**Background**

Museums, trade fairs and company receptions want a talking host that visitors take for a person at first glance. The product is a lifelike android bust, without arms, on its own pedestal. It notices a visitor, turns to them, speaks with moving lips and shows expressions. It must also take touch input and show text. The maker is a small animatronics workshop that will build 60 a year. It can't pay for injection tools, and a few fitters assemble and tune each bust by hand. This is a premium product: likeness comes before cost.

**Goals**

- 32 separately driven axes in neck, eyes and face.
- The head turns 30° to either side. It also nods 20° and tilts 20° each way, one at a time. All three run at 120°/s or more.
- The eyes look 25° aside and 15° up and down, and see what they look at.
- A blink closes the eye within 0.1 s.
- The face comes off without tools, for cleaning.
- The bust can leave its pedestal and stand on a desk.

**Constraints**

- Indoor use, eight hours a day, among unsupervised visitors.
- Supply: an external unit of 48 V DC, 750 W.
- One press stops all motion while the computers run on. The head must not drop when power goes.
- Floor space at most 500 × 500 mm, total height at most 1.45 m, eyes between 1.0 and 1.3 m above the floor.
- The bust weighs at most 12 kg, so that one person can lift it, and the whole at most 55 kg.
- Free-standing, it must not tip when someone pushes the top of a shoulder with 90 N.

## Design

**What the brief loads**

Three cases size the structure. A visitor pushes a shoulder about 0.9 m above the floor with 90 N, which tips with 81 N·m. The neck throws a head of about 2.8 kg through its range at 120°/s or more. And the power can fail with the head at full nod. The face needs little force but many axes in little room: I plan three for the neck, eight for eyes and lids, four for brows, one to open the jaw and sixteen for the rest of the lower face.

**Keeping a narrow pedestal upright**

The drum is 490 mm across and 630 mm high, which puts the eyes at 630 + 395 = 1,025 mm and the crown at 1,171 mm. At the crown the exhibit should bear a fifth of its weight before it tips. On a drum 440 mm wide and 750 mm high it would bear only 220 / 1,291 = 17%; on this one it bears 245 / 1,171 = 21%. That lets the centre of mass lie 245 − 1,171 / 5 = 11 mm off the drum's axis, to be tested by pushes from all sides with the head at full nod. An unweighted drum would have to be about 530 mm wide to resist the push on the shoulder, over the limit. So a steel disc, 420 × 20 mm and 21.7 kg, lies on the floor of the drum. The whole weighs 50.7 kg and resists 50.7 × 9.81 × 0.245 = 122 N·m. The drum is rolled from 1.2 mm stainless sheet, with a hatch at the back. Four M6 studs on a 160 × 80 mm pattern hold the bust. Without them it stands on its own feet on a desk. There 10.5 × 9.81 × 0.13 / 0.54 = 25 N at the crown tips it sideways over the plinth's edge, and less tips it backward, so M6 screws with washers go up through the desk into the same four threads of the base plate. They come in the box with a drilling template: 40 mm long for a desk of 10 to 20 mm, 50 mm for one up to 30 mm and 60 mm for one up to 40 mm. Past the washer and the plinth's 12 mm, 6 to 17 mm of screw is left for the 8 mm plate, and the converter lies 18 mm above its underside.

**A neck that fits inside its sleeve**

The obvious neck has an actuator on each pivot. A 46 mm actuator is 47 mm long with its output, so beside a cross 25 mm wide it would reach 59.5 mm from the axis. The sleeve is only 48 mm from axis to inside. I put both actuators in the chest instead. Their cranks push two rods behind the pivot: together for a nod, against each other for a tilt. Cranks and rods have 26 mm arms in both directions, so the ratio is 1:1 and both motors share every move.

Each gives 1.6 N·m rated and 4 N·m peak, so an axis has 3.2 and 8 N·m. Reaching 150°/s in 0.1 s takes about 0.03 kg·m² × 26 rad/s² = 0.8 N·m. The stretched sleeve, at an estimated 20 N and at most 75 mm from the pivot, adds 1.5 N·m or less. At peak a rod carries 4 N·m / 26 mm = 154 N, or 180 N with its crank at the end of its travel. An M4 rod 140 mm between balls buckles near 490 N.

The cross turns in four 8 × 16 × 5 mm bearings. Posts, cross and cheeks are milled from 6061 aluminium, since the bearing seats must stay true. The yaw actuator (1 N·m) stands on the yoke. A 25 × 37 × 7 mm bearing above it shares the head's side loads with the actuator's own bearing. About 0.016 kg·m² × 31 rad/s² = 0.5 N·m brings the head to 180°/s in 0.1 s.

**A head that stays up without power**

Brakes would hold the head in any pose, but they add mass and a part that can fail. Two extension springs on the cranks do it passively. Each is stretched from 56 to 81.5 mm and pulls 10 + 1.2 × 25.5 = 41 N. Together they restore 2 × 41 × 26 × 107 / 81.5 = 2.8 N·m per radian. A 2.8 kg head with its centre of mass some 87 mm above the pivot topples with 2.4. The head therefore drifts upright. Yet a stop must leave it still, so each neck actuator also needs a brake that closes without power, but slips when a hand lifts the chin off a caught finger; its torque and length are to be worked out, within the 1.5 kg and 68 W that are left.

**Sixteen axes behind a mouth**

Sixteen micro servos take about 100 cm³. Between lips and sleeve there are some 53 mm, and teeth, jaw and levers need them. So the servos stand in two banks under the crown, and 0.6 mm steel tendons in PTFE-lined coils run down the temples to small levers. The price is friction: I count on 65% getting through. A servo at 0.06 N·m on a 5 mm horn then gives 12 × 0.65 − 3 = 4.8 N at the lever, where 3 N goes to the return spring. At a cheek's full 16° the spring takes 4.9 N and leaves 2.9 N. Mouth corners and jaw shift work both ways from the middle, so these five axes get two tendons each and no spring: 21 tendons in all.

The jaw has a larger servo of its own. It swings on two ball bearings on a shaft that slides 3 mm each way.

**Eyes and lids**

Each 32 mm eyeball carries a camera and turns on a cross inside it, so both eye axes meet at its centre. Thin lid shells turn round the ball. Firm silicone strips button into them and move the skin's own lids. The lids' wire links are 100 mm long and 1.6 mm thick; they buckle at about 60 N, while the servo stalls at 0.18 N·m / 8 mm = 23 N.

**Skin**

The face is one soft silicone skin, 2.5 mm thick over most of its area. Magnets hold it to the skull, and sixteen snap sockets join it to the levers. Gluing it down would be simpler, but then it couldn't come off for cleaning. The neck sleeve is a separate, slightly firmer moulding. Its bead sits under the collar and its top is bonded to a hoop that leans with the head.

**Making sixty a year**

Torso shells, skull, frames and levers are sintered from PA12. That needs no tools and allows sculpted walls, lugs and spigots in one piece. The pivots' bores are then reamed, because a sintered hole is too rough for 0.04 mm of play. Plates are laser-cut aluminium or steel. Eyeballs and teeth are resin prints, and the skin, ears and sleeve come from silicone moulds. Actuators, servos, bearings, screen, cameras, computers and converters are bought.

**Power, cables and the stop**

At peak the neck draws 9 A, the face 3 A and the computers 2.2 A: 14.2 A × 48 V = 682 W. A stop button between the shoulder blades opens two relays in series, which cut all drives. The computers have their own feed. The head's supply and data cables pass behind the neck's pivot in a slack bow and end at two servo boards at the back of the head.

**Assembly and service**

Base, uprights and neck go together first, then the torso shells drop over them. Mouth, eyes, brows and banks are built aside and stacked on the yaw hub. Skull, skin and wig come last. Three screws free the collar, and four more the back panel. With its plugs drawn, the head then lifts off after another four screws, all reached from the side.

**Check against the brief**

- Axes: met, 32.
- Neck range: met, 35° turn, 27° nod and 25° tilt, for 30°, 20° and 20°. Nod and tilt together stop at a sum of 31°, since beyond that the chin would meet the collar.
- Neck speed: met by rating, 150°/s and 180°/s against 120°/s; to be tested with the sleeve on.
- Gaze: met, 30° aside and 20° up and down (25° and 15° asked), with a camera in each eye.
- Blink: 38° / 500°/s = 0.08 s of 0.1 s; to be tested against the skin's pull.
- Face off without tools: met, by magnets and snap sockets. The wig's tape is peeled first.
- Desk use: met, screwed down.
- Touch and text: met, by a 7-inch touchscreen in the chest.
- Supply: met before the brakes, 682 W of 750 W.
- Stop: missed. All drives lose power at once and the computers run on, but until the neck has brakes the springs still bring a bowed head upright. Head up without power: the springs lead by a sixth; to be tested, since the centre of mass is an estimate.
- Size: met, 490 × 491 mm of 500 × 500 mm with the hatch cover, and 1.17 m of 1.45 m high. Eye height: met, 1.03 m, within 1.0 to 1.3 m.
- Mass: met as drawn, 10.5 kg of 12 kg and 50.7 kg of 55 kg.
- Shoulder push: met, 122 N·m / 0.9 m = about 135 N, over the 90 N.
- Unsupervised visitors: not shown. At 8 N·m the chin presses a finger 80 mm from the pivot with 100 N; a safe torque limit must be worked out.
- Likeness: to be judged by visitors on a finished head. Noticing and speech: the cameras, microphones and loudspeakers are drawn, the software isn't.
- Eight hours a day: to be tested. Tendons, liners and micro servos will wear first; their life, and the closed head's heat, must be known before release.
- Cost and fitters' hours: not worked out.

Three weak spots stay open. After a stop the springs still lift a bowed head: the neck's brakes aren't in the model below yet, and they hold up its release. With the jaw wide open at full turn, jaw and chin brush the sleeve, so the throat must be cut deeper or the jaw held back there. And tendon friction takes a third of the lower face's force; whether the rest moves the skin has to be measured.

design.py (build123d, millimetres) builds the pieces and their assembly, and ends with product, the parts list, where each made piece names the folder of its shop programs. Its other words: bodies: what moves as one, the first standing still; joins: how the copies of a body hold; joints: a tree, each at 0 in the pose drawn; stops: copies that meet at the end of a range; loops: pins that close a linkage; couples: gears, screws, belts and cables; springs: their two ends; cables: drawn only; order: each copy with the way it comes from, and how far; show: about six seconds of the product at work; bends: pressed aside as the other moves; limbs: a latch, tab or flap that bends as part of its piece; yearly: how many are made in a year; spec: the ratings, loads, sizes and flows of such a product; drives: what moves each axis. Part 1 of 5:

FILE: design.py
"""Lifelike android bust on its pedestal: 32 driven axes under a silicone face.

Bust coordinates: z = 0 on top of the pedestal, the neck's axis at x = y = 0, the face toward -y, the robot's left at +x.
"""
import math
from bisect import bisect
from contextlib import contextmanager
from functools import cache
from itertools import accumulate

from build123d import *


# ---------------------------------------------------------------- pedestal
PEDESTAL_D, PEDESTAL_H, PEDESTAL_Y = 490, 630, -18
DRUM_T, DISC_T, TOP_T = 1.2, 3, 4
DRUM_FLOOR, WEIGHT_D, WEIGHT_T = 5, 420, 20
HATCH, HATCH_Z, HATCH_LAP = (200, 160), 500, 16  # along the drum's back, and high
HATCH_SCREWS = [(u * (HATCH[0] + HATCH_LAP) / 2, HATCH_Z + v * HATCH[1] / 3) for u in (-1, 1) for v in (-1, 1)]  # along the drum from its seam, z

# ---------------------------------------------------------------- torso
PLINTH_H, SHELL_WALL, SEAM_GAP = 12, 3.5, 0.6
TRUNK = (  # z, half width, half width of the flat front, front, widest line, back, fullness of the chest
    (0, 139, 62, -122, -20, 70, 1.75), (16, 140, 66, -123, -19, 71, 1.7), (27, 141, 76, -130, -18, 72, 1.55), (37, 142, 81, -134.5, -17, 73, 1.56), (47, 143, 84, -133, -16, 74, 1.58),
    (100, 149, 86, -122.5, -11, 82, 1.74), (149, 152, 84, -113, -5, 86, 1.62), (159, 150, 79, -111, -4, 86, 1.64), (171, 146, 71, -101, -2, 86, 1.82), (178, 143, 66, -99, -1, 86, 1.85),
    (194, 134, 63, -94.5, 1, 83, 1.75), (201, 129, 54, -92, 2, 82, 1.75), (211, 124, 34, -80, 4, 79, 1.95), (222, 118, 16, -66, 5, 76, 2.2), (240, 104, 0, -45, 8, 66, 2.3),
    (255, 85, 0, -25, 10, 56, 2.2), (266, 58, 0, -7, 12, 44, 2.1), (274, 10, 0, 8, 14, 22, 2))
SHOULDER_END, SHOULDER_LEAN = (184, 8, 167), 13  # middle of the oval end, which leans in toward the armpit
SHOULDER = (  # depth behind the oval end; front, back, bottom and top from its middle
    (0, -47, 47, -64.5, 65), (12, -47, 47, -64.5, 65), (30, -49.5, 49, -66, 66), (50, -58, 53, -70, 66.5), (72, -72, 60, -78, 66.5), (100, -80, 65, -88, 63.5), (160, -58, 48, -88, 56), (220, -58, 48, -88, 42))
SHOULDER_BLEND = ((110, 11), (150, 15), (200, 26))  # z, width of the blend into the trunk: a crease in the armpit, none on top
RIM = (48.5, 66)  # half axes of the rolled rim round the oval end
RIM_ROLL = ((8.8, 4.4), (8, 2.2), (6.5, 0.6), (4.4, 0), (2.3, 0.4), (0.6, 2.1), (0, 4.6), (0.3, 7), (1.2, 9))  # inward from its outline, depth behind the end
RIM_FOOT = (*RIM_ROLL[:5], (0.6, 1.6), (-1, 2.8), (-2.8, 3.9), (-4.8, 5))  # underneath, where it runs into the gusset
GUSSET, GUSSET_Y, GUSSET_HALF = ((20, 116), (50, 130), (70, 143), (86, 154), (104, 165), (130, 164), (160, 120)), 8, 34  # z, x of the ridge that runs from the flank up under the shoulder
SCOOP, SCOOP_DEEP, SCOOP_BROW = ((-37, 97), (13, 84), (-13, 32)), 10, 8  # y, z of the corners of the hollow under the arm; its depth under the brow, and the brow's width
SCREEN_AT, SCREEN_LEAN, SCREEN_W, SCREEN_H, SCREEN_R = (0, -122.5, 100), 11, 175, 119, 15
BAR_AT, BAR_LEAN, BAR_W, BAR_H = (0, -96.5, 186.5), 15, 130, 28
CHEST_SEAM = ((108, 0), (107, 80), (108, 135), (105, 172), (96, 200), (80, 222), (58, 240))  # x, z
COLLAR = (  # inner edge x, y; outer edge x, y; width of the sleeve's lip under it
    (0, -72, 0, -88, 8), (16, -69, 22, -85, 9), (30, -58, 45, -72, 13), (43, -43, 62, -53, 15), (55, -26, 75, -33, 15), (64, -10, 92, -17, 13),
    (68, 6, 109, 2, 9), (66, 20, 103, 20, 8), (56, 36, 78, 42, 8), (34, 50, 44, 62, 7), (0, 55, 0, 69, 7))
COLLAR_SLOT = ((28, 218), (47, 241), (66, 256), (52, 232))  # x, z: lower tip, upper side, upper tip, lower side
SLEEVE_HALF, SLEEVE_FRONT, SLEEVE_BACK, SLEEVE_N, SLEEVE_WALL = 50.5, -44, 46, 2.5, 2.8
BEAD_W, BEAD_TOP, BEAD_PLAY, BEAD_FROM = 3.5, 3.65, 0.15, 6  # the bead on the sleeve's lip: its top over the torso, and the row of COLLAR at which it begins
SLEEVE_TOP = ((0, 288), (25, 296), (44, 303), (60, 320), (88, 342), (104, 346), (126, 363), (180, 364))  # angle from the front, z

# ---------------------------------------------------------------- head
HEAD = (  # z, half width, front, widest line, back, fullness of the face
    (282, 5, -82, -77, -71, 2), (283, 12, -87.5, -76, -62, 2), (286, 21, -92.5, -73, -48, 2.1), (292, 30.5, -95, -66, -35, 2), (300, 39.5, -95.5, -59, -22, 2),
    (310, 48.5, -96.5, -52, -11, 2.05), (324, 58, -99, -45, 3, 2.2), (343, 65, -102, -37, 30, 2.45), (358, 70, -103, -31, 58, 2.75), (378, 74, -102, -25, 80, 2.95),
    (397, 75.5, -100.5, -19, 91, 2.95), (421, 77, -105, -13, 97, 2.9), (445, 78, -102, -8, 99, 2.55), (470, 75, -90, -4, 95, 2.35), (492, 66, -71, 0, 84, 2.15),
    (510, 52, -50, 3, 68, 2.05), (524, 35, -28, 5, 48, 2), (532, 19, -12, 7, 29, 2), (535, 5, 2, 7, 13, 2))
SKIN_WALL, SKULL_WALL, SKIN_GAP, MASK_BACK, NECK_OPENING, CHEEK_FOOT = 2.5, 2.5, 0.3, 8, 110, 338
EYE_X, EYE_Y, EYE_Z, EYE_R, IRIS_D = 34.5, -86, 395, 16, 15
LID_IN, LID_OUT, ORBIT_R, HEM_EDGES = 16.5, 17.4, 17.5, (21, -23)  # the skin's hems end so many degrees over and under the pupil
STRIP_HALF, STRIP_SPAN, STRIP_PROUD, KNOB_D, KNOB_NECK, KNOB_REACH, KNOB_TURNS, KNOB_PLAY = 7.6, 9, 0.05, 2.8, 1.6, 7, (-18, 0, 18), 0.1  # lid strips; span, reach and turns in degrees
LID_EDGES = (HEM_EDGES[0] + STRIP_SPAN + 0.3, HEM_EDGES[1] - STRIP_SPAN - 0.3)  # of the lid shells
HEM_X, HEM_W = 1.5, 19  # the hems' middle from the pupil, and their width: the corners of the eye stay still
EYE_OPENING = (((20, 391.5), (25, 397.5), (34, 400.5), (43, 400), (50, 396.5)), ((50, 396.5), (45, 391), (36, 389), (27, 390), (20, 391.5)))  # x, z: upper and lower edge
NOSE = (  # z, rise of the ridge, half width
    (339, 0, 8), (342, 1.5, 8), (345, 8.5, 8.5), (349, 15.5, 10.5), (355, 18.5, 12), (362, 16.5, 12), (372, 12, 11.5), (385, 7.6, 10.5), (397, 4.4, 10), (410, 2, 12), (424, 0, 14))
MOUTH_Z, MOUTH_HALF, MOUTH_GAP, TEAR_STOP = 324, 27, 1, 2
LIPS = (  # x, height of the upper lip, of the lower lip, fullness, lift of the line between them
    (0, 6.4, 12.5, 1, -0.5), (5, 7.6, 12.2, 0.98, 0), (12, 6.2, 10.5, 0.82, 0.2), (20, 3.2, 6, 0.48, 0.2), (27, 0.9, 1.5, 0.08, 1), (31, 0.5, 0.8, 0, 1.2))
SWELLS = (  # x, z, half width, half height, rise
    (0, 329, 24, 15, 2.2),  # round the mouth
    (0, 295, 17, 10, 2.2),  # chin
    (0, 307, 17, 5, -0.9),  # under the lower lip
    (41, 364, 20, 18, 3),  # cheek
    (29, 325, 4.5, 4.5, -1.3),  # corner of the mouth
    (0, 336, 2.4, 5, -0.9),  # philtrum
    (5, 335.5, 2.2, 5.5, 0.5),  # its ridges
    (17, 396, 8, 11, -1.1),  # inner corner of the eye
    (48, 394, 14, 15, 3.2),  # outer corner of the eye
    (35, 385, 12, 3.2, 0.6),  # under the eye
    (32, 419, 22, 8, 1.3))  # brow
NOSE_WING, NOSTRIL = (11, 352, 8, 8.5, 8), (8, 346.8, 3.8, 2, -5)
LID_CREASE = ((18, 395, 0), (25, 401.5, 0.6), (35, 405, 0.9), (46, 404, 0.8), (56, 400, 0))  # x, z, depth
BROW = ((15, 416.5, 1.5), (19, 418, 3), (30, 420.5, 3.3), (43, 422.5, 3.3), (52, 420.5, 2.3), (61, 415.5, 0.6))  # x, z, half height
LASH = ((21, 394, 0.4), (25, 398.4, 0.7), (34, 401.6, 1), (43, 401.3, 1.2), (50, 398.6, 1.3), (56, 399.4, 0.4))
HAIRLINE = ((0, -74, 489), (20, -74, 486), (39, -72, 473), (55, -69, 450), (68, -59, 427), (73, -49, 405), (75, -41, 388), (76, -30, 393), (77, -20, 402),
            (77, -10, 409), (76, 0, 406), (73, 5, 386), (66, 12, 366), (42, 44, 362), (0, 62, 361))
HEAD_CENTRE, HAIR_WHORL, HAIR_T, HAIR_LOCKS = Vector(0, -5, 420), Vector(0, 0.55, 0.83), 6, 24
EAR_AT, EAR_FLARE, EAR_TILT, EAR_BOWL = (83, -15, 385), 30, 10, (3, -4)
EAR = ((8, 33), (16, 31), (20, 23), (21, 12), (21, 1), (19.5, -9), (14, -19), (6, -28), (-4, -33), (-13, -32), (-18, -25), (-20, -13), (-19, -2), (-14, 6), (-8, 14), (-5, 23), (0, 30))  # outline: back, up
EAR_FLOOR, EAR_EDGE = -2.4, -1.2  # of the groove inside the rim; of the outline
EAR_FOLDS = (  # along each: back, up, half width, height
    ((0, 2.5, 2, -4.6), (-4.5, 6, 2.4, -1), (-5, 13, 2.6, 1.4), (-2, 22, 3, 2.6), (3, 28, 3.4, 3), (9, 30, 3.2, 3), (15, 28, 2.8, 3), (18, 21, 2.2, 2.8), (19, 11, 2, 2.4), (19, 0, 2, 2), (17, -9, 2.2, 1.8), (11, -19, 3.4, 1.6), (4, -25, 4, 1.4)),  # helix
    ((9, 21, 3.6, -0.6), (12, 11, 3.4, 1.2), (14, 1, 2.8, 2.4), (12, -8, 2.8, 2.4), (6.5, -14.5, 2.8, 1.8), (0, -15, 3.4, 2.8), (-5, -19, 3.4, 1.4)),  # antihelix and antitragus
    ((13, 4, 2.8, 1.6), (7, 11, 2.6, 1), (-1, 14, 2.4, -0.2)),  # its lower branch
    ((-15, -1, 5, 0), (-9, -4.5, 4.4, 2.4), (-15, -7, 5, 0.4)),  # tragus
    ((3, -23, 6, 1.6), (-4, -26, 7, 2), (-10, -26, 6, 1.2)))  # lobe
EAR_HOLLOWS = ((2, -4, 10, 10, 4.2), (3, 6, 6, 4, 2), (-7, -12, 4.5, 4.5, 2.4), (4, 18, 4, 4, 0.8))  # back, up, half width, half height, depth: bowl, its upper part, notch, fossa
SLEEVE_WINDOWS = ((0, 250, 37, 33, 0), (0, 290, 13, 14, 0), (44, 275, 24, 42, 11), (63, 311, 10, 13, 0), (88, 294, 16, 33, 0))  # angle from the front, z, width, height, lean
SKIRT_FOOT = 212  # in front
GRILLE, GRILLE_T, GRILLE_SUNK, GRILLE_SLOTS, SLOT_PITCH = (79, 114), 2.6, 4.4, (50, 80), 3.4
BUTTON_AT = (140, -8, 26)
LENS_D, MIC_X, WINDOW_T, GLASS_T = 16.5, (-52.5, -17.5, 17.5, 52.5), 2, 2

# ---------------------------------------------------------------- frame and electrics
BASE_T, FOOT_T = 8, 3
BASE_TOP = PLINTH_H + BASE_T
SHELL_SCREWS = ((-55, -107), (55, -107), (-122, -34), (122, -34), (-106, 26), (106, 26))
FEET = ((-90, -90), (90, -90), (-84, 42), (84, 42))
MOUNT_HOLES = [(x, y) for x in (-80, 80) for y in (-70, 10)]  # M6, 160 x 80: the bust is bolted to its pedestal, or to a desk
STUD_HOLES = [(x, y - PEDESTAL_Y) for x, y in MOUNT_HOLES]
SPACER_D, SPACER_STUDS, HAND_HOLE = 12, (7.5, 13), 140  # the studs in the base plate, and through the pedestal
SEAM_SCREWS, BACK_SCREWS = ((-92, 62), (-80, 130)), ((61, 62), (71, 180))  # y, z
BACK_SEAM, BACK_SCREW_X, COLLAR_SCREW, COLLAR_MAGNET_Y, SPEAKER_WALL = 78, 69, (88, 24), -84.3, 14.5
NAPE_SCREW_Y, NAPE_SEAT, NAPE_BOSS = 65.3, 2.2, (8, 7)  # the collar's rear screw; its head's seat over the back panel; the boss inside, across and deep
SHEET_T, BEND_R = 4, 4
UPRIGHT_X, UPRIGHT_HALF, FLANGE_W, DECK_Z, DECK_T = 44, 45, 31, 196, 5
FLANGE_HOLES = [(66, y) for y in (-25, 25)]
UNIT_Z, UNIT_PITCH = 81, 52
UNIT_HOLES = [(y, UNIT_Z + side * UNIT_PITCH / 2) for y in (-30, 30) for side in (-1, 1)]
PANEL_Y, PANEL_HALF, PANEL_TOP, PANEL_T, PANEL_FOOT = 58, 43, 134, 2, 24
PANEL_HOLES, PORTS, PORT_Z, FAN_Z, FAN_PITCH = ((-37, 41), (37, 41)), (-24, 0, 24), 40, 100, 50
PORT_BORE, STOP_AT, STOP_WALL, MUSHROOM_D = 12, (0, 85.4, 172), 3.4, 40  # the stop button stands out between the shoulder blades
FAN_BORE, CABLE_SLOT, DECK_SLOT_Y, HEAD_SLOT_Y = 56, (34, 16), 34, 40
BOARD_T, BOARD_R, BOARD_LIFT = 1.6, 2, 6
POWER_BOARD, POWER_AT, POWER_HOLES = (84, 80), (0, -9), [(x, y) for x in (-37.5, 37.5) for y in (-35.5, 35.5)]
POWER_PLUGS = {"48 V in": (-23, 32), "computer converter": (32, 21), "stop button": (-33, 20), "remote stop": (-33, 12), "control": (-31, -20),
               "face converter": (-19, -32), "right neck": (-5, -32), "yaw": (9, -32), "left neck": (23, -32)}
TABLET_BOARD, TABLET_AT, TABLET_HOLES = (88, 46), (0, -76), [(x, y) for x in (-39, 39) for y in (-18, 18)]

# ---------------------------------------------------------------- neck
PIVOT_Z, PITCH, ROLL, YAW = 300, 27, 25, 35
DRIVE_Z, DRIVE_D, DRIVE_L, DRIVE_BOLTS, OUTPUT_D, OUTPUT_BOLTS, OUTPUT_L = 160, 46, 40, 38, 26, 16, 7
CRANK, CRANK_T, CRANK_EYE, DRIVE_PILOT = 26, 8, 5.5, (29.8, 3)
CRANK_FLANK = math.degrees(math.acos((OUTPUT_D / 2 - CRANK_EYE) / CRANK))
CRANK_SWING, CRANK_STOP_R, CRANK_PIN_SEAT = 31, 24, 3.98  # pins stop each crank, so that pitch and roll together stay under this angle and the chin off the collar
ROD_X = CRANK  # so the springs are as stiff in roll as in pitch
SPRING_ANCHOR, SPRING_WIRE, SPRING_D, SPRING_COILS, POST_GROOVE = (-9, 53), 1.4, 12, 26, 3.6  # y, z: ahead of plumb, since the head is heavy in front
STOP_BEYOND, YAW_STOP_PIN, YAW_STOP_R, YAW_STOP_DEEP = 2.5, (4, 16), 23.5, 7  # the stops lie so many degrees beyond each range
STOP_D, PITCH_STOP, ROLL_STOP, PITCH_PIN_L, ROLL_PIN_L, BUFFER = 5, 20, 17, 40, 50, (8, 24)  # the pins lie so far under and over the pivot
CHEEK_T, REAR_CHEEK_T, EYE_BOSS_R, POST_X, CHEEK_Y, YOKE_Z, YOKE_T = 8, 11, 12, 13, 19, 322, 5
POST_STEM, POST_FOOT, POST_SCREW_Y, POST_DOWEL_Y, CHEEK_SCREW_X, WING_X = 9, 18, 7, 14.5, 7, 19
DOWEL, DOWEL_DEEP, DOWEL_PRESS, DOWEL_SLIP = (3, 10), 5.5, 2.98, 3.02
CROSS, CROSS_Z, NOTCH_FLOORS, PILOT_DEEP, END_FLOAT = (25, 37), (-16, 13), (-11, 10), 4, 0.1
NECK_BEARING, YAW_BEARING, JAW_BEARING = (8, 16, 5, 10.6), (25, 37, 7, 28.8), (4, 9, 4, 5.6)  # bore, outside, width, inner ring
SEAT_FIT, JOURNAL_FIT, SLIP_FIT, BOND_PLAY = 0.015, 0.008, 0.02, 0.03  # outer rings N7, inner rings k5; what comes apart again; room for retaining compound
YAW_D, YAW_L, YAW_BOLTS, YAW_OUTPUT_BOLTS, HOUSING_D, HOUSING_H = 40, 26, 30, 15, 54, 35.5
HOUSING_SCREWS = [(x, y) for x in (-20.5, 20.5) for y in (-12, 12)]
HUB_D, HUB_BORE, HUB_BOLTS, HUB_FLANGE, HUB_PILOT = 42, 21.5, 34, 5.5, 2.5
HOOP_Z, HOOP_H, HOOP_R, HOOP_FOOT_Z = 359, 8, 41, 346
HOOP_FOOT, HOOP_ARM = 104, 122  # degrees from the front
YAW_FLOOR = YOKE_Z + YOKE_T
HUB_FOOT, HOUSING_TOP = YAW_FLOOR + YAW_L + 1, YAW_FLOOR + HOUSING_H
BIG_LINK, JAW_LINK, SMALL_LINK = (4, 10, 5.4, 14, 14, 4, 7, 22), (3, 6.4, 4.4, 8, 9, 2.6, 4.8, 14), (2, 4.8, 3, 7, 7, 2.2, 3.8, 13)  # thread, ball, its neck, its length, eye, eye's width, shank, centre to shank's end

# ---------------------------------------------------------------- inside the head
PLATE_T, STOREY, HEAD_PLATE_Z = 3, 40, 369
BROW_PLATE_Z, BANK_PLATE_Z = HEAD_PLATE_Z + PLATE_T + STOREY, HEAD_PLATE_Z + 2 * (PLATE_T + STOREY)
HEAD_FLOOR, BROW_FLOOR, BANK_FLOOR = (z + PLATE_T for z in (HEAD_PLATE_Z, BROW_PLATE_Z, BANK_PLATE_Z))
LOW_POSTS, HIGH_POSTS = ((53, 6), (52, -60)), ((45, -38), (46, 34))
MICRO = dict(length=22.8, width=12.2, ears=32.3, pitch=27.8, rows=(0,), hole=2.2, up=6.8, down=15.9, axis=6.1, boss=11.6, boss_h=4, spline=4.8, top=15)
STANDARD = dict(length=40.4, width=20, ears=54.5, pitch=49.5, rows=(-5, 5), hole=3.4, up=10, down=26.7, axis=10.1, boss=13, boss_h=1.6, spline=5.9, top=17)
EAR_T, HORN, HORN_INNER, HORN_T, HORN_MID = 2.5, 8, 5, 2, 14
PLAY, PILOT_2, PILOT_3 = 0.3, 1.6, 2.3
PIN_SEAT, PIN_FIT, SHAFT_D, SHAFT_SEAT, SHAFT_FIT, END_PLAY = 1.96, 2.04, 3, 2.96, 3.04, 0.15  # every pivot is reamed; its pin is pressed in, and can be driven out
WIRE_D, WIRE_HOLE, WIRE_JOG, WIRE_BEND, WIRE_TIP = 1.6, 1.65, 5.2, 1.6, 3.6
LINER_D, TENDON_HOLE, TENDON_Z, TAIL_T, STOP_T, SPIGOT = 1.6, 1.2, 17.5, 4, 3.5, (3, 1)
LINER_SOCKET, LINER_HOLE, LINER_DEEP, DRILL_WAY = 1.7, 1, 2.3, 2.5  # a liner's seat is drilled: its socket, the tendon's hole in the floor of that, its depth; a way for the drills
FERRULE, FERRULE_SEAT = (2.5, 3), (2.6, 1)  # across, and long or deep
CLAMP_PIN, KEEPER, KEEPER_FLOAT = 1.6, (2.6, 0.8), 0.1  # a tendon clamp's pin; the ring on its end, across and thick, and its room under the horn
RETURN_SPRING, RETURN_FREE, RETURN_RATE = (4.2, 0.4, 10), 16, 0.51  # outside, wire, fitted length; N/mm
UPPER_TAIL, LOWER_TAIL, LIFT_TAIL, DRAW_TAIL = 13, 12, 12, 10
PURSE_RISE, PURSE_GAP, PAD_R = 4.6, 3.4, 2.1  # the corner's second tendon lies so far over its first; room for the tail ahead of it; stock round a tendon
EYE_FRAME_T, EYE_FRAME_SCREWS = 4.5, ((21, -16), (26, -68.5), (42, 1))
PAN_ARM, PAN_Y, TILT_TAIL, TILT_AXIS, TILT_HORN_LEAN = 9.5, -24, (7, 9), (-52, 387.5), 25
UPPER_LID_X, LOWER_LID_X, UPPER_LID_Z, LOWER_LID_Z, LID_LINK, LID_TAIL_LEAN = 15, 7.5, 398, 384, 100, 10
LID_POST, LOWER_HUB, UPPER_HUB, LID_PIN_END, LID_GROOVE = (0.3, 6.3), (6.45, 11.45), (11.6, 16.6), 18, (2.3, 0.65)  # x; the clip's groove
LID_SPANS = {"lower": [-15, 5], "upper": [-12, 38]}  # the skin's lids meet when the two have closed by 44 degrees in all
BROW_Z, INNER_BROW_AXIS, OUTER_BROW_AXIS, BROW_FRAME_SCREWS = 427, (23, -71), (36, -56), ((8, -58), (8, -47))  # x of the ears' seat, y
JAW_Y, JAW_Z, JAW_OPEN, JAW_SHIFT = -40, 352, 20, 3
JAW_ARM_X, JAW_ARM_T, JAW_TAIL, JAW_HORN, JAW_SERVO_Z, JAW_SHAFT_L = 44, 5, 16, 12, 426, 102
JAW_ROD_SEAT = JAW_ARM_X + 6
JAW_BRACKET_SCREWS = ((21, -27), (21, 23))
UPPER_PIVOT, LOWER_PIVOT, CORNER_PIVOT, CORNER_X, FINGER_Y = (-68, 352), (-69, 302), (-56, 326), 28.5, -67  # y, z
CORNER_LEG, CORNER_FORK = (CORNER_X - 1.5, CORNER_X + 3.5), (CORNER_X - 4.5, CORNER_X + 7.5)  # x of the frame's leg, and of the carrier's fork and its pin
MOUTH_WALL, MOUTH_SCREWS, JAW_BACK, PALATE_SCREW, PALATE_T = (-56, -52), (26.5, -60), -52.5, (9, -69), 2.5
UPPER_LEVERS = {"middle upper lip": (0, 0, 332), "upper lip": (15, 15, 332), "nose wing": (7.5, 14, 353), "cheek": (38, 40, 360)}  # x of the hub; x, z of the stud in the skin
LOWER_LEVERS = {"middle lower lip": (0, 0, 316), "lower lip": (12, 12, 317)}
CORNER_STUD, INNER_BROW_STUD, OUTER_BROW_STUD, TONGUE_X = (32.5, 326), (19, 422), (46, 423), 6
UPPER_GUM, LOWER_GUM = 339, 313
BANK_X, BANK_Y, BANK_PITCH, RAIL_X, RAIL_W, RAIL_SCREWS = 22.5, -42, 15, 39, 6, (-24.5, 50.5)
RAIL_BOSS = (10, 22)  # square, and high
PAIRED_SERVOS = (3, 4, 5)  # the places in a bank that have room for a second tendon
SKULL_SCREWS = ((8, -61), (8, 77))
SERVO_BOARD, SERVO_BOARD_AT, SERVO_BOARD_HOLES = (40, 50), (25, 47, 409), ((0, -21), (0, 21))  # upright, with their plugs toward the back shell
BROW_PLATE_BACK, HOLDER_SCREW = 41, (12, 36)
SERVO_PLUGS = [(3.6 * (k - 3.5), y) for y in (3.2, 12.3) for k in range(8)]
SERVO_SUPPLY, SERVO_BUS, SERVO_CAMERA = (3, -7), (-12, -20), (12, -20)
CHIN_MAGNET, CHIN_CUP = (0, -93, 293.5), 2.4
SKIN_MAGNETS, EDGE_MAGNET = ((28, -88, 455), (60, -50, 460), (72, -40, 392), (62, -5, 490), (60, -62, 346)), (66, -6, 357)


# ================================================================ sculpting
@cache
def slopes(rows):
    rates = [[(v - u) / (b[0] - a[0]) for u, v in zip(a, b)] for a, b in zip(rows, rows[1:])]
    return [r[0] for r in rows], [rates[0], *([2 * p * q / (p + q) if p * q > 0 else 0 for p, q in zip(a, b)] for a, b in zip(rates, rates[1:])), rates[-1]]


def row(rows, at):
    """The sizes at any place between the rows, on curves that never overshoot them."""
    places, rate = slopes(rows)
    at = min(max(at, places[0]), places[-1])
    k = min(bisect(places, at), len(rows) - 1) - 1
    h = places[k + 1] - places[k]
    t = (at - places[k]) / h
    wa, wp, wb, wq = (1 + 2 * t) * (1 - t) ** 2, t * (1 - t) ** 2 * h, t * t * (3 - 2 * t), t * t * (t - 1) * h
    return [wa * a + wp * p + wb * b + wq * q for a, b, p, q in zip(rows[k], rows[k + 1], rate[k], rate[k + 1])][1:]


def steps(*marks):
    """Values from the first mark on: (end, count) for each further stretch."""
    out = [marks[0]]
    for end, count in marks[1:]:
        start = out[-1]
        out += [start + (end - start) * k / count for k in range(1, count + 1)]
    return out


def between(points, each, closed=False):
    """A smooth run through points, so many to a span. An open run meets its mirror image squarely at x = 0."""
    flip = lambda p: (-p[0], *p[1:])
    p = [points[-1], *points, *points[:2]] if closed else [flip(points[1]), *points, flip(points[-2])]
    run = [tuple(b + t * (c - a) / 2 + t * t * (a - 2.5 * b + 2 * c - d / 2) + t ** 3 * (1.5 * (b - c) + (d - a) / 2) for a, b, c, d in zip(*p[i:i + 4]))
           for i in range(len(p) - 3) for t in steps(0, (1, each))[:-1]]
    return run if closed else [*run, tuple(points[-1])]


def blend(a, b, radius):
    """The lesser of two distances, rounded where they meet."""
    h = max(radius - abs(a - b), 0) / radius
    return min(a, b) - h ** 3 * radius / 6


def ease(t):
    t = min(max(t, 0), 1)
    return t * t * (3 - 2 * t)


def reach(form, start, way, far):
    """Where a ray from inside leaves a form."""
    (x, y, z), (i, j, k), near = start, way, 0
    for _ in range(18):
        t = (near + far) / 2
        near, far = (t, far) if form(x + i * t, y + j * t, z + k * t) < 0 else (near, t)
    return Vector(x + i * near, y + j * near, z + k * near)


def normal(form, p):
    x, y, z = p
    return Vector(form(x + 0.5, y, z) - form(x - 0.5, y, z), form(x, y + 0.5, z) - form(x, y - 0.5, z), form(x, y, z + 0.5) - form(x, y, z - 0.5)).normalized()


def curve(points, ways=None):
    return Edge.make_spline([Vector(p) for p in points], ways, parameters=list(range(len(points))), scale=False)


def ring(half):
    """A closed section from its left half, which runs from the front round to the back."""
    half = [Vector(p) for p in half]
    ways = [Vector(half[1].X, 0, 0), Vector(-half[-2].X, 0, 0)]
    return Wire([curve(half, ways), curve([(-p.X, p.Y, p.Z) for p in half], [-w for w in ways])])


def wrap(*bands):
    """The solid inside lofted bands, each of which starts where the one before ends. Flat ends close what is open."""
    faces = [face for band in bands for face in Shell.make_loft(band, ruled=len(band) == 2).faces()]
    if bands[0][0] is not bands[-1][-1]:
        faces += [Face(bands[0][0]), Face(bands[-1][-1])]
    return Solid(Shell(faces)).fix()


def leaned(radius, lean):
    return radius * math.sin(math.radians(lean)), radius * math.cos(math.radians(lean))


def leaning(origin, lean):
    """A face of the chest: x across, y up its slope, z out of it."""
    return Plane(origin, (1, 0, 0), (0, -math.cos(math.radians(lean)), math.sin(math.radians(lean))))


SCREEN, BAR = leaning(SCREEN_AT, SCREEN_LEAN), leaning(BAR_AT, BAR_LEAN)
ARM_END = Plane(SHOULDER_END, (0, 1, 0), (math.cos(math.radians(SHOULDER_LEAN)), 0, -math.sin(math.radians(SHOULDER_LEAN))))


def torso(x, y, z):
    """Distance from the torso's outside: the trunk with its flat chest, the shoulders, and the gusset under each."""
    x = abs(x)
    half, flat, front, mid, back, n = row(TRUNK, z)
    n, depth, flat = (n, mid - front, flat) if y < mid else (2.3, back - mid, 0)
    if flat:
        flat *= ease((mid - y) / 60)
        n += (2.3 - n) * (1 - ease((mid - y) / 60))
    full = ((max(x - flat, 0) / (half - flat)) ** n + abs((y - mid) / depth) ** n) ** (1 / n)
    trunk = (full - 1) * math.hypot(x, y - mid) / max(full, 1e-6) if full > 0.01 else -half
    trunk = max(trunk * (1 - 0.55 * ease((z - 180) / 80)), z - TRUNK[-1][0])
    trunk = blend(trunk, (math.hypot((x - 100) / (row(GUSSET, z)[0] - 100), (y - GUSSET_Y) / GUSSET_HALF) - 1) * GUSSET_HALF + 99 * ease((z - 150) / 60), 12)
    (end_x, end_y, end_z), (sin, cos) = SHOULDER_END, leaned(1, SHOULDER_LEAN)
    depth = (end_x - x) * cos + (z - end_z) * sin
    front, back, bottom, top = row(SHOULDER, depth)
    u, v = y - end_y - (front + back) / 2, (x - end_x) * sin + (z - end_z) * cos - (bottom + top) / 2
    n = 2 + 0.1 * ease(depth / 50 - 0.3)
    full = (abs(2 * u / (back - front)) ** n + abs(2 * v / (top - bottom)) ** n) ** (1 / n)
    arm = (full - 1) * math.hypot(u, v) / full if full > 0.01 else -30
    return -blend(-blend(trunk, arm, row(SHOULDER_BLEND, z)[0]), z + 50, 50)


def scoop(y, z, spread):
    """Depth of the hollow under the arm. It is deepest under its brow, and runs out toward its tip and its rear edge. spread: so much wider all round."""
    brow, rear, front = (((y - a[0]) * (b[1] - a[1]) - (z - a[1]) * (b[0] - a[0])) / math.dist(a, b) + spread for a, b in zip(SCOOP, (*SCOOP[1:], SCOOP[0])))
    return SCOOP_DEEP * ease(brow / (SCOOP_BROW + spread)) * ease(front / (11 + spread)) * ease(rear / (22 + spread))


@cache
def trunk_form(wall=0):
    """The torso without its shoulders, from which the chest and back panels come, or the room inside its wall."""
    form = lambda x, y, z: -blend(-torso(x, y, z), 150 - abs(x), 24)
    turns = steps(-90, (-30, 14 if wall else 20), (30, 10), (90, 7 if wall else 10))
    levels = [(z, 0) for z in steps(-wall, (48, 12), (160, 14 if wall else 22))] + [(160, a) for a in steps(0, (30, 12 if wall else 18), (66, 7 if wall else 11))[1:]]
    sections = []
    for z, rise in levels:
        rise = math.radians(rise)
        half = [reach(form, (0, 4, z), (math.cos(a) * math.cos(rise), math.sin(a) * math.cos(rise), math.sin(rise)), 260) for a in map(math.radians, turns)]
        half = [p - normal(form, p) * wall for p in half] if wall else half
        sections.append([(p.X, p.Y, z) for p in half] if not sections else half)
    rings = [ring(s) for s in sections]
    return wrap(rings, [rings[-1], ring([(20 * math.cos(a), 8 + 20 * math.sin(a), 280 - wall) for a in map(math.radians, turns)])])


def loop(points):
    return Wire([Edge.make_spline([Vector(p) for p in points], periodic=True, parameters=list(range(len(points) + 1)))])


FLANK_TURNS = steps(50, (170, 18), (222, 13), (260, 23), (282, 9), (300, 5), (410, 16))[:-1]  # round the shoulder from its back; closest at the scoop


def on_rim(turn, inset, depth):
    return ARM_END.from_local_coords(((RIM[0] - inset) * math.cos(math.radians(turn)), (RIM[1] - inset) * math.sin(math.radians(turn)), -depth))


def on_roll(turn, k):
    return on_rim(turn, *tuple(Vector(RIM_ROLL[k]) + (Vector(RIM_FOOT[k]) - Vector(RIM_ROLL[k])) * ease(1 - abs(turn - 272) / 36))[:2])


@cache
def flank_line(turn):
    """Over the torso from the rim toward the neck's plane, in a plane through the shoulder's axis: rows of the length run, x, y and z."""
    start = on_roll(turn, -1)
    across = ARM_END.z_dir.cross(start - ARM_END.origin).normalized()
    p, rows = start, []
    while p.X > 42:
        out = normal(torso, p)
        out = (out - across * out.dot(across)).normalized()
        p = reach(torso, p - out * 4, out, 8)
        rows.append((rows[-1][0] + math.dist(rows[-1][1:], p) if rows else 0, *p))
        p += across.cross(out) * 2.5
    off = start - Vector(rows[0][1:])
    return tuple((run, *(Vector(p) + off * (1 - ease(run / 14)))) for run, *p in rows)


def flank_sections(wall):
    """Sections round the left shoulder's axis, from the rim inward."""
    lines = []
    for line in map(flank_line, FLANK_TURNS):
        shares = steps(0, (1, 40))[6 if wall else 0:]
        points = [Vector(row(line, 84 * t + (line[-1][0] - 84) * t ** 3)) for t in shares]
        lines.append([p - normal(torso, p) * wall - Vector(scoop(p.Y, p.Z, 1.5 * wall) * (p.X > 120), 0, 0) for p in points])
    return list(zip(*lines))


@cache
def flank_form(wall=0):
    """The left shoulder and flank with the rolled rim and the grille's seat, or the room inside their wall."""
    rim = lambda inset, depth: loop([on_rim(turn, inset, depth) for turn in FLANK_TURNS])
    sections = flank_sections(wall)
    flank = [loop(section) for section in sections]
    end = [flank[-1], loop([(30 - wall, p.Y, p.Z) for p in sections[-1]])]
    if wall:
        return wrap([rim(wall + 2.5, SPEAKER_WALL), flank[0]], flank, end)
    roll = [*(loop([on_roll(turn, k) for turn in FLANK_TURNS]) for k in range(len(RIM_ROLL) - 1)), flank[0]]
    return wrap([rim(RIM_ROLL[0][0], GRILLE_SUNK + GRILLE_T), roll[0]], roll, flank, end)


def on_torso(x, y, lift):
    p = reach(torso, (x, y, 150), (0, 0, 1), 140)
    return p + normal(torso, p) * lift


@cache
def collar_stations():
    """Round the neck: the inner edge, the way across the collar, its width, and the width of the lip under it."""
    inner, outer = between([(c[0], c[1], c[4]) for c in COLLAR], 4), between([c[2:4] for c in COLLAR], 4)
    return [(Vector(a[:2]), (Vector(b) - Vector(a[:2])).normalized(), (Vector(b) - Vector(a[:2])).length, a[2]) for a, b in zip(inner, outer)]


def collar_ring(across, lift):
    """A line round the collar: across(width, lip) from its inner edge, lift above the torso."""
    return ring([on_torso(*tuple(p + way * across(width, lip))[:2], lift) for p, way, width, lip in collar_stations()])


def sleeve_point(way, inset=0):
    depth = (SLEEVE_BACK if way.Y > 0 else -SLEEVE_FRONT) - inset
    return way / (abs(way.X / (SLEEVE_HALF - inset)) ** SLEEVE_N + abs(way.Y / depth) ** SLEEVE_N) ** (1 / SLEEVE_N)


@cache
def sleeve_sections(inside):
    """Sections of the neck sleeve's outer or inner face, from the lip under the collar to the top."""
    lines = []
    for p, way, width, lip in collar_stations():
        lift = 0.15 if inside else 2.15
        line = [on_torso(*tuple(p + way * (lip * f))[:2], lift) for f in (1, 0.65, 0.3)]
        foot, tube = on_torso(p.X, p.Y, lift), sleeve_point(p.normalized(), SLEEVE_WALL * inside)
        flare = (p - sleeve_point(p.normalized())).length
        knee = Vector(tube.X, tube.Y, foot.Z + 0.42 * flare - 0.6 * inside)
        waist = knee + Vector(0, 0, 20)
        top, = row(SLEEVE_TOP, math.degrees(math.atan2(abs(p.X), -p.Y)))
        line += [foot * (1 - t) ** 2 + knee * 2 * t * (1 - t) + waist * t * t for t in steps(0, (1, 7))]
        lines.append(line + [Vector(tube.X, tube.Y, z) for z in steps(waist.Z, (top, 6))[1:]])
    return list(zip(*lines))


def sleeve_bead(groove=False):
    """The ridge on the edge of the sleeve's lip, round the back from shoulder to shoulder, or its groove under the collar."""
    play, half = BEAD_PLAY * groove, []
    for p, way, _, lip in collar_stations()[4 * BEAD_FROM - groove:]:
        edge, inner = (on_torso(*tuple(p + way * lip * share)[:2], 0) for share in (1, 0.65))
        plane = Plane(edge, inner - edge, (inner - edge).cross(normal(torso, edge)))
        near_, far, low, high = 0.4 - play, 0.4 + BEAD_W + play, 1.2, BEAD_TOP + play
        half.append([plane.from_local_coords(corner) for corner in ((near_, low), (far, low), (far, high), (near_, high))])
    other = [[Vector(-p.X, p.Y, p.Z) for p in section] for section in half[-2::-1]]
    return Solid.make_loft([Wire.make_polygon(section) for section in half + other])


def head(x, y, z):
    """Roughly the distance from the head's plain form."""
    half, front, mid, back, n = row(HEAD, z)
    n, depth = (n, mid - front) if y < mid else (2.1, back - mid)
    return max((((abs(x) / half) ** n + abs((y - mid) / depth) ** n) ** (1 / n) - 1) * half, z - HEAD[-1][0], HEAD[0][0] - z)


def plain_y(x, z):
    half, front, mid, _, n = row(HEAD, z)
    return mid - (mid - front) * max(1 - abs(x / half) ** n, 0) ** (1 / n)


def swell(x, z, at_x, at_z, wide, high, rise):
    return rise * sum(math.exp(-((x - side) / wide) ** 2 - ((z - at_z) / high) ** 2) for side in {at_x, -at_x})


def face_y(x, z):
    """The face's surface: the plain form with nose, lips, cheeks and lids raised from it."""
    x = abs(x)
    ridge, wide = row(NOSE, z)
    nose = ridge * (0.85 * math.exp(-(x / wide) ** 2.5) + 0.15 * math.exp(-(x / wide / 1.9) ** 2))
    wing = NOSE_WING[4] * math.exp(-(((x - NOSE_WING[0]) / NOSE_WING[2]) ** 2 + ((z - NOSE_WING[1]) / NOSE_WING[3]) ** 2) ** 2.2)
    rise = (nose ** 3 + wing ** 3) ** (1 / 3) + swell(x, z, *NOSTRIL) + sum(swell(x, z, *s) for s in SWELLS)
    upper, lower, full, lift = row(LIPS, x)
    up = z - MOUTH_Z - lift
    if up > 0:
        rise += full * (2 + 3 * math.sin(min(up / upper, 1) * 2) if up < upper else 4.7 * math.exp(-(up - upper) / 3.6))
    else:
        rise += full * (2 + 3.6 * math.sin(-up / lower * 3.1) ** 0.85 if -up < lower else 2.2 * math.exp((up + lower) / 2.4))
    y = plain_y(x, z) - rise * ease((row(HEAD, z)[0] - x) / 8)
    off = math.hypot((x - EYE_X) / 1.04, z - EYE_Z)  # the lids bulge over the eye, with a crease above it
    lid = EYE_Y - (math.sqrt((ORBIT_R + 1.2) ** 2 - off ** 2) if off < 14 else 12.4 - (off - 14) * 1.13 - 0.03 * (off - 14) ** 2 - max(off - 24, 0) ** 2)
    crease = z - row(LID_CREASE, x)[0]
    return blend(y, lid, 5) + row(LID_CREASE, x)[1] * math.exp(-(crease / 1.3) ** 2)


def head_section(z, shares, backs):
    """Points of a plain section: the left half of the face, and of the back of the head."""
    half, front, mid, back, n = row(HEAD, z)
    fine = [Vector(half * math.sin(t) ** (2 / n), mid - (mid - front) * abs(math.cos(t)) ** (2 / n), z) for t in steps(0, (0.1, 12), (math.pi / 2, 90))]
    run = [0, *accumulate((b - a).length for a, b in zip(fine, fine[1:]))]
    spots = [(min(bisect(run, s := run[-1] * f), len(run) - 1) - 1, s) for f in shares]
    face = [fine[i] + (fine[i + 1] - fine[i]) * ((s - run[i]) / (run[i + 1] - run[i])) for i, s in spots]
    face = [Vector(p.X, plain_y(p.X, z), z) if p.X < 0.9 * half else p for p in face]
    return face, [Vector(half * abs(math.cos(t)) ** (2 / 2.1), mid + (back - mid) * math.sin(t) ** (2 / 2.1), z) for t in steps(0, (math.pi / 2, backs))]


def head_ring(face, back):
    across = lambda half: [Vector(-p.X, p.Y, p.Z) for p in half[:0:-1]] + half
    return Wire([curve(across(face)), curve(across(back[::-1]))])


@cache
def head_form(inset):
    """The head's plain form, so far under the skin's surface."""
    sections = []
    for z in steps(283, (292, 4), (340, 7), (494, 15), (524, 5), (534, 4)):
        face, back = ([p - normal(head, p) * inset for p in part] for part in head_section(z, steps(0, (1, 12)), 8))
        back[0] = face[-1]
        if not sections or z == 534:
            level = face[-1].Z
            face, back = ([Vector(p.X, p.Y, level) for p in part] for part in (face, back))
        sections.append(head_ring(face, back))
    return wrap(sections)


@cache
def face_form():
    """The head with its features, as the skin's mould has it."""
    sections = []
    for z in steps(282, (283, 2), (286, 3), (306, 8), (356, 42), (380, 9), (412, 26), (430, 5), (494, 9), (524, 5), (532, 3), (535, 3)):
        face, back = head_section(z, steps(0, (0.24, 19), (0.55, 17), (0.7, 5), (1, 6)), 8)
        sections.append(head_ring([Vector(p.X, p.Y + face_y(p.X, z) - plain_y(p.X, z), z) for p in face], back))
    return wrap(sections)


def along_y(outline, start, end):
    """A prism along y from a closed outline of (x, z) runs: a run of two points is straight, a longer one curved."""
    edges = [Edge.make_line(*p) if len(p) == 2 else Edge.make_spline(p) for p in ([Vector(x, start, z) for x, z in run] for run in outline)]
    return Solid.extrude(Face(Wire(edges)), (0, end - start, 0))


def both(*shapes):
    return [s for shape in shapes for s in (shape, shape.mirror(Plane.YZ))]


def box(x0, x1, y0, y1, z0, z1):
    return Solid.make_box(abs(x1 - x0), abs(y1 - y0), abs(z1 - z0), Plane((min(x0, x1), min(y0, y1), min(z0, z1))))


def rod(d, start, end):
    start, end = Vector(start), Vector(end)
    return Solid.make_cylinder(d / 2, (end - start).length, Plane(start, z_dir=end - start))


def ball(d, at):
    return Solid.make_sphere(d / 2, Plane(at, (0, 1, 0), (0, 0, 1)))


def hair_strip(line, thick):
    """Hair laid on the face along a line of (x, z, half height)."""
    sections = []
    for x in steps(line[0][0], (line[-1][0], 18)):
        z, high = row(line, x)
        under = [Vector(x, face_y(x, z + high * f) - 0.12, z + high * f) for f in (-1, -0.5, 0, 0.5, 1)]
        over = [p - Vector(0, thick * f, 0) for p, f in zip(under, (0.6, 0.9, 1, 0.9, 0.6))]
        sections.append(Wire([curve(under), Edge.make_line(under[-1], over[-1]), curve(over[::-1]), Edge.make_line(over[0], under[0])]))
    return Solid.make_loft(sections)


def wig_layer(lift):
    """Sections from the hairline to the whorl, standing lift(share of the way, angle from the hairline, angle round the whorl) off the head."""
    rim = [(Vector(p) - HEAD_CENTRE).normalized() for p in between(HAIRLINE, 5)]
    whorl, rings = HAIR_WHORL.normalized(), []
    across, back = Vector(1, 0, 0), whorl.cross(Vector(1, 0, 0))
    for t in (0, 0.03, 0.07, 0.12, 0.19, 0.28, 0.38, 0.49, 0.6, 0.71, 0.81, 0.9, 0.96):
        rings.append([])
        for k, way in enumerate(rim):
            span, turn = math.radians(way.get_angle(whorl)), math.atan2(way.X, way.dot(back))
            turn += (math.pi * (1 - k / (len(rim) - 1)) - turn) * ease((t - 0.2) / 0.6)  # the strands fan out evenly towards the whorl
            p = reach(head, HEAD_CENTRE, whorl * math.cos((1 - t) * span) + (across * math.sin(turn) + back * math.cos(turn)) * math.sin((1 - t) * span), 150)
            rings[-1].append(p + normal(head, p) * lift(t, t * span, turn))
    top = reach(head, HEAD_CENTRE, whorl, 150)
    out = normal(head, top)
    rings.append([top + out * lift(1, math.pi / 2, 0) + ((p - top) - out * (p - top).dot(out)) * 0.25 for p in rings[-1]])
    return [ring(points) for points in rings]


def wig_form():
    """Hair combed back in locks, on a cap that lies on the head."""
    hair = wig_layer(lambda t, up, turn: HAIR_T - (HAIR_T - 1) * math.exp(-5.5 * up) + 0.45 * math.cos(HAIR_LOCKS * turn) * math.sin(math.pi * min(t / 0.8, 1)))
    cap = wig_layer(lambda t, up, turn: 0.3)
    return wrap(hair[::-1], [hair[0], cap[0]], cap[:5], cap[4:11], cap[10:])


EAR_PLANE = Plane(Plane(EAR_AT, (0, 1, 0), (1, 0, 0)).location * Rot(EAR_TILT, -EAR_FLARE, 0))


def ear_bed_height(u, v):
    return EAR_PLANE.to_local_coords(reach(head, EAR_PLANE.from_local_coords((u, v, -45)), EAR_PLANE.z_dir, 60)).Z


def ear_height(u, v):
    """The ear's outer face over its plane: folds raised from a floor with hollows."""
    height = floor = EAR_FLOOR - sum(deep * math.exp(-(((u - a) / wide) ** 2 + ((v - b) / high) ** 2) ** 1.5) for a, b, wide, high, deep in EAR_HOLLOWS)
    for fold in EAR_FOLDS:
        along = tuple((k, *place) for k, place in enumerate(fold))
        rises = (max(top - floor, 0) * math.exp(-(math.hypot(u - a, v - b) / wide) ** 2.4) for a, b, wide, top in (row(along, t) for t in steps(0, (len(fold) - 1, 10 * len(fold)))))
        height = floor + ((height - floor) ** 4 + max(rises) ** 4) ** 0.25
    return height

@cache
def ear_sections():
    """Round the bowl: the ear's back from its root in the head to its outline, and its outer face from there inward. In front it runs out into the cheek."""
    lines, bowl = [], Vector(EAR_BOWL)
    for edge in map(Vector, between(EAR, 4, closed=True)):
        way, bed = (edge - bowl).normalized(), ear_bed_height(edge.X, edge.Y)
        rim = -blend(-EAR_EDGE, -bed - 0.6, 2)
        free = ease((rim - bed) / 12)
        root = edge - way * (1.5 + 8 * free) - Vector(5 * free, 0)
        deep = rim - ear_bed_height(root.X, root.Y) + 3
        line = [edge + (root - edge) * inward + Vector(0, 0, rim - min(deep * share, most)) for inward, share, most in ((1, 1, 99), (0.9, 0.7, 99), (0.6, 0.4, 6), (0.15, 0.15, 1.8))]
        line.append(edge + Vector(0, 0, rim))
        for inset in (0.2, 0.8, *steps(1.8, (0.96 * (edge - bowl).length, 16))):
            p = edge - way * inset
            face = -blend(-ear_height(p.X, p.Y), -ear_bed_height(p.X, p.Y) - 1.2, 1.5)
            line.append(p + Vector(0, 0, rim + (max(face, rim + 0.5 - inset ** 2 / 9) - rim) * math.sqrt(1 - (1 - min(inset / 2.4, 1)) ** 2)))
        lines.append(line)
    sections = list(zip(*lines))
    return sections[:5], sections[4:]


def ear_foot():
    return loop([(p.X, p.Y, -34) for p in ear_sections()[0][0]])


@cache
def ear_rings():
    """The back's sections and the outer face's, which a small flat in the bowl closes."""
    back, front = ear_sections()
    level = sum(p.Z for p in front[-1]) / len(front[-1])
    face = [*map(loop, front[:-1]), loop([(p.X, p.Y, level) for p in front[-1]])]
    return [*map(loop, back[:-1]), face[0]], face


@cache
def ear_form():
    """The ear in its own plane, with a root that reaches into the head."""
    back, face = ear_rings()
    return wrap([ear_foot(), back[0]], back, face)


# ================================================================ pedestal
def on_drum(along, z):
    """A place on the drum's outside, so far from its seam: z points outward."""
    way = Vector(0, 1).rotate(Axis.Z, math.degrees(along / (PEDESTAL_D / 2 - DRUM_T / 2)))
    return Plane(way * PEDESTAL_D / 2 + Vector(0, 0, z), z_dir=way)


def hatch_sector(lap):
    """The hatch, and so much more all round, as a wedge from the drum's axis."""
    low = HATCH_Z - HATCH[1] / 2 - lap
    edges = [on_drum(side * (HATCH[0] / 2 + lap), 0).z_dir * PEDESTAL_D for side in (1, -1)]
    return prism(Plane.XY, Face(Wire.make_polygon([(0, 0, 0), *edges])), low, 2 * HATCH_Z - low)


def hatch_holes(d):
    return [prism(on_drum(*at), Face(Wire.make_circle(d / 2)), -3, 3) for at in HATCH_SCREWS]


def make_pedestal_drum():
    """Rolled from one sheet. Its welded seam, and the hatch through which the bust's nuts are reached, are at the back"""
    with BuildPart() as drum:
        with BuildSketch():
            Circle(PEDESTAL_D / 2)
            Circle(PEDESTAL_D / 2 - DRUM_T, mode=Mode.SUBTRACT)
        extrude(amount=PEDESTAL_H - TOP_T)
        add([hatch_sector(0), *hatch_holes(PILOT_3)], mode=Mode.SUBTRACT)
    return drum.part


def make_hatch_cover():
    with BuildPart() as cover:
        with BuildSketch():
            Circle(PEDESTAL_D / 2 + DRUM_T)
            Circle(PEDESTAL_D / 2, mode=Mode.SUBTRACT)
        extrude(amount=PEDESTAL_H)
        add(hatch_sector(HATCH_LAP), mode=Mode.INTERSECT)
        add(hatch_holes(3.4), mode=Mode.SUBTRACT)
    return cover.part


def make_pedestal_disc():
    """Closes each end of the drum. The bust's studs drop through the upper one, and the weight is screwed to the lower."""
    with BuildPart() as disc:
        with BuildSketch():
            Circle(PEDESTAL_D / 2 - DRUM_T - 0.1)
            Circle(HAND_HOLE / 2, mode=Mode.SUBTRACT)
        extrude(amount=DISC_T)
        drill(STUD_HOLES, 6.6, 0, DISC_T)
    return disc.part


def make_pedestal_weight():
    """With it the exhibit stands 130 N on a shoulder and 150 N on the screen."""
    with BuildPart() as weight:
        with BuildSketch():
            Circle(WEIGHT_D / 2)
        extrude(amount=WEIGHT_T)
        drill(STUD_HOLES, 6, 0, WEIGHT_T)
    return weight.part


def make_pedestal_top():
    with BuildPart() as top:
        with BuildSketch():
            Circle(PEDESTAL_D / 2)
        extrude(amount=TOP_T)
        drill(STUD_HOLES, SPACER_D + 1, 0, TOP_T)  # the spacers stand on the steel below
    return top.part


# ================================================================ torso shells
def mirrored(points):
    return [(side * p[0], *p[1:]) for p in points for side in (1, -1)]


def on_circle(d, count=4, start=45):
    return [(d / 2 * math.cos(a), d / 2 * math.sin(a)) for a in (math.radians(start + 360 * k / count) for k in range(count))]


def drill(points, d, z0, z1):
    add([rod(d, (x, y, z0), (x, y, z1)) for x, y in points], mode=Mode.SUBTRACT)


def prism(plane, sketch, start, end):
    return Solid.extrude(plane.offset(start) * sketch, plane.z_dir * (end - start))


def oval(width, height):
    return Face(Wire([Edge.make_ellipse(width / 2, height / 2)]))


def rounded(points, radius):
    face = Face(Wire.make_polygon([(*p, 0) for p in points]))
    return face.fillet_2d(radius, face.vertices())


def plate(width, height, radius):
    return rounded([(-width / 2, -height / 2), (width / 2, -height / 2), (width / 2, height / 2), (-width / 2, height / 2)], radius)


def outline(half, radius):
    """A rounded outline, symmetric about x = 0, from the corners of its left half."""
    return rounded([*half, *((-x, y) for x, y in half[::-1])], radius)


def footprint(inset):
    points = [reach(torso, (0, -20, PLINTH_H), (math.cos(a), math.sin(a), 0), 200) for a in map(math.radians, steps(-90, (90, 24)))]
    points = [p - Vector(*tuple(normal(torso, p))[:2]).normalized() * inset for p in points]
    return Face(ring([(p.X, p.Y, 0) for p in points]))


def bar_outline(play):
    face = Face.make_rect(BAR_W + 2 * play, BAR_H + 2 * play)
    face = face.fillet_2d(5 + play, [v for v in face.vertices() if v.Y > 0])
    return face.fillet_2d(0.8 + play, [v for v in face.vertices() if v.Y < 0])


def chest_knife(gap):
    """All that lies inside the seam of the chest panel."""
    seam = [(x + gap, z) for x, z in CHEST_SEAM]
    other = [(-x, z) for x, z in seam]
    top, foot = seam[-1], seam[0]
    return along_y([seam, [top, (top[0], 290)], [(top[0], 290), (-top[0], 290)], [(-top[0], 290), other[-1]], other[::-1], [other[0], foot]], -160, -10)


def collar_screws():
    return [on_torso(x, y, 0) for x, y in mirrored([COLLAR_SCREW])]


def collar_magnet():
    """Between the chest and the front of the collar: z points outward."""
    return Plane(on_torso(0, COLLAR_MAGNET_Y, 0.05), z_dir=normal(torso, on_torso(0, COLLAR_MAGNET_Y, 0)))


def nape_screw():
    """Between the back panel and the back of the collar, where the sleeve pulls hardest: z points outward."""
    return Plane(on_torso(0, NAPE_SCREW_Y, 0), z_dir=normal(torso, on_torso(0, NAPE_SCREW_Y, 0)))


def nape_rod(d, start, end):
    return rod(d, *(nape_screw().offset(out).origin for out in (start, end)))


def upright_rod(d, p, z0, z1):
    return rod(d, p + Vector(0, 0, z0), p + Vector(0, 0, z1))


@cache
def hollowed(form):
    """The trunk or the flank as a wall, with the pads on its inside."""
    pads = [prism(SCREEN, plate(SCREEN_W + 4, SCREEN_H + 4, SCREEN_R), -6, 5), prism(BAR, plate(BAR_W + 4, BAR_H + 2, 3), -8, 5)]
    pads += both(*(box(101, 118, -150, y + 6, z - 7, z + 7) for y, z in SEAM_SCREWS), *(box(BACK_SCREW_X - 7, BACK_SEAM + 10, y - 8, 110, z - 7, z + 7) for y, z in BACK_SCREWS))
    pads += [box(BUTTON_AT[0] - 6, 160, BUTTON_AT[1] - 8, BUTTON_AT[1] + 8, BASE_TOP, BUTTON_AT[2] + 8)]
    pads += [*(upright_rod(13, p, -12, 6) for p in collar_screws()), rod(FAN_BORE + 6, (0, PANEL_Y + 0.6, FAN_Z), (0, 110, FAN_Z)).cut(rod(FAN_BORE + 1, (0, 0, FAN_Z), (0, 110, FAN_Z)))]  # the fan's duct
    for x, y in SHELL_SCREWS:
        out = Vector(x, y + 20).normalized()
        pads.append(prism(Plane(Vector(x, y, 0) + out * 10, out), plate(34, 14, 6), BASE_TOP, BASE_TOP + 12))
    return form().cut(form(SHELL_WALL).cut(*near(pads, form())))


def near(tools, shape):
    room = shape.bounding_box(optimal=False)
    return [tool for tool in tools if tool.bounding_box().overlaps(room)]


def torso_panel(form, knife):
    """What the knife takes of one hollow form, with its openings and screw holes."""
    neck = Face(ring([p + way * 1.5 + Vector(0, 0, 204) for p, way, _, _ in collar_stations()]))
    cuts = [box(-200, 200, -200, 200, -60, PLINTH_H), Solid.extrude(neck, (0, 0, 90))]
    cuts += [prism(SCREEN, plate(SCREEN_W + 0.6, SCREEN_H + 0.6, SCREEN_R + 0.3), -GLASS_T, 9), prism(SCREEN, plate(166, 101, 1), -12, 0), prism(BAR, bar_outline(0.25), -WINDOW_T, 9)]
    cuts += [prism(ARM_END, oval(GRILLE[0] - 3, GRILLE[1] - 7), -GRILLE_SUNK - GRILLE_T - 1, 0), prism(ARM_END, oval(48.5, 48.5), -20, 0)]
    cuts += [prism(Plane.XZ, plate(78, 116, 6), -100, -52)]  # port opening
    cuts += both(*(prism(Plane.XZ, Pos(1 + wide / 2, FAN_Z + z) * plate(wide, 3.4, 1.6), -100, -62) for z in range(-25, 26, 5) for wide in [math.sqrt((FAN_BORE / 2) ** 2 - (abs(z) + 1) ** 2) - 1.5]))  # fan outlet
    holes = [rod(5, (x, y, BASE_TOP - 1), (x, y, BASE_TOP + 9)) for x, y in SHELL_SCREWS]
    holes += [rod(PILOT_3, ARM_END.from_local_coords((u, v, 0)), ARM_END.from_local_coords((u, v, -SPEAKER_WALL - 1))) for u in (-21, 21) for v in (-21, 21)]
    holes += both(*(rod(d, (x0, y, z), (x1, y, z)) for y, z in SEAM_SCREWS for d, x0, x1 in ((3.2, 100, 108), (PILOT_3, 108, 115))))
    holes += both(*(rod(d, (BACK_SCREW_X, y + y0, z), (BACK_SCREW_X, y + y1, z)) for y, z in BACK_SCREWS for d, y0, y1 in ((PILOT_3, -9, 0), (3.2, 0, 3), (6.2, 3, 25))))
    holes += [rod(d, BAR.from_local_coords((x, 0, 0)), BAR.from_local_coords((x, 0, -12))) for x, d in ((0, 12.6), *((x, 2.5) for x in MIC_X), *((x, PILOT_2) for x in (-42, -11, 11, 42)))]
    holes += [*(upright_rod(d, p, z, 8) for p in collar_screws() for d, z in ((9.5, -3), (PILOT_3, -11))), prism(collar_magnet(), oval(5.1, 5.1), -1, 1)]
    with BuildPart() as panel:
        add(hollowed(form) & knife)
        add(near(cuts, knife), mode=Mode.SUBTRACT)
        add(near(holes, knife), mode=Mode.SUBTRACT)
    return panel.part


def seam_tabs(x0, x1):
    return both(*(box(x0, x1, y - 5, y + 7, z - 8, z + 8) for y, z in SEAM_SCREWS))


def make_chest_panel():
    return torso_panel(trunk_form, chest_knife(-SEAM_GAP / 2).fuse(*seam_tabs(100, 108)))


def back_knife(gap):
    """All that lies inside the seams of the back panel, but for the shoulder shells' tabs."""
    return box(-BACK_SEAM - gap, BACK_SEAM + gap, 18 - gap, 120, 0, 300).cut(*both(*(box(BACK_SCREW_X - 8, BACK_SEAM + 1, y - 9, y, z - 8, z + 8) for y, z in BACK_SCREWS)))


def make_back_panel():
    """With a flat seat for the stop button, and a boss for the collar's rear screw."""
    out = lambda far: Vector(STOP_AT) + Vector(0, far, 0)
    with BuildPart() as panel:
        add(torso_panel(trunk_form, back_knife(-SEAM_GAP / 2)))
        add(rod(30, out(-STOP_WALL), out(-1)))
        add([rod(16.2, out(-9), out(9)), rod(24.5, out(0), out(9))], mode=Mode.SUBTRACT)
        add(nape_rod(NAPE_BOSS[0], -NAPE_BOSS[1], -1))
        add(nape_rod(PILOT_3, -NAPE_BOSS[1], 1), mode=Mode.SUBTRACT)
    return panel.part


@cache
def shoulder_shell():
    """Shoulder and flank, with tabs for the chest and back panels."""
    front = chest_knife(SEAM_GAP / 2).cut(*seam_tabs(108, 119)).fuse(*seam_tabs(100, 108))
    return torso_panel(flank_form, box(50, 260, -170, 110, 0, 280).cut(front, back_knife(SEAM_GAP / 2)))
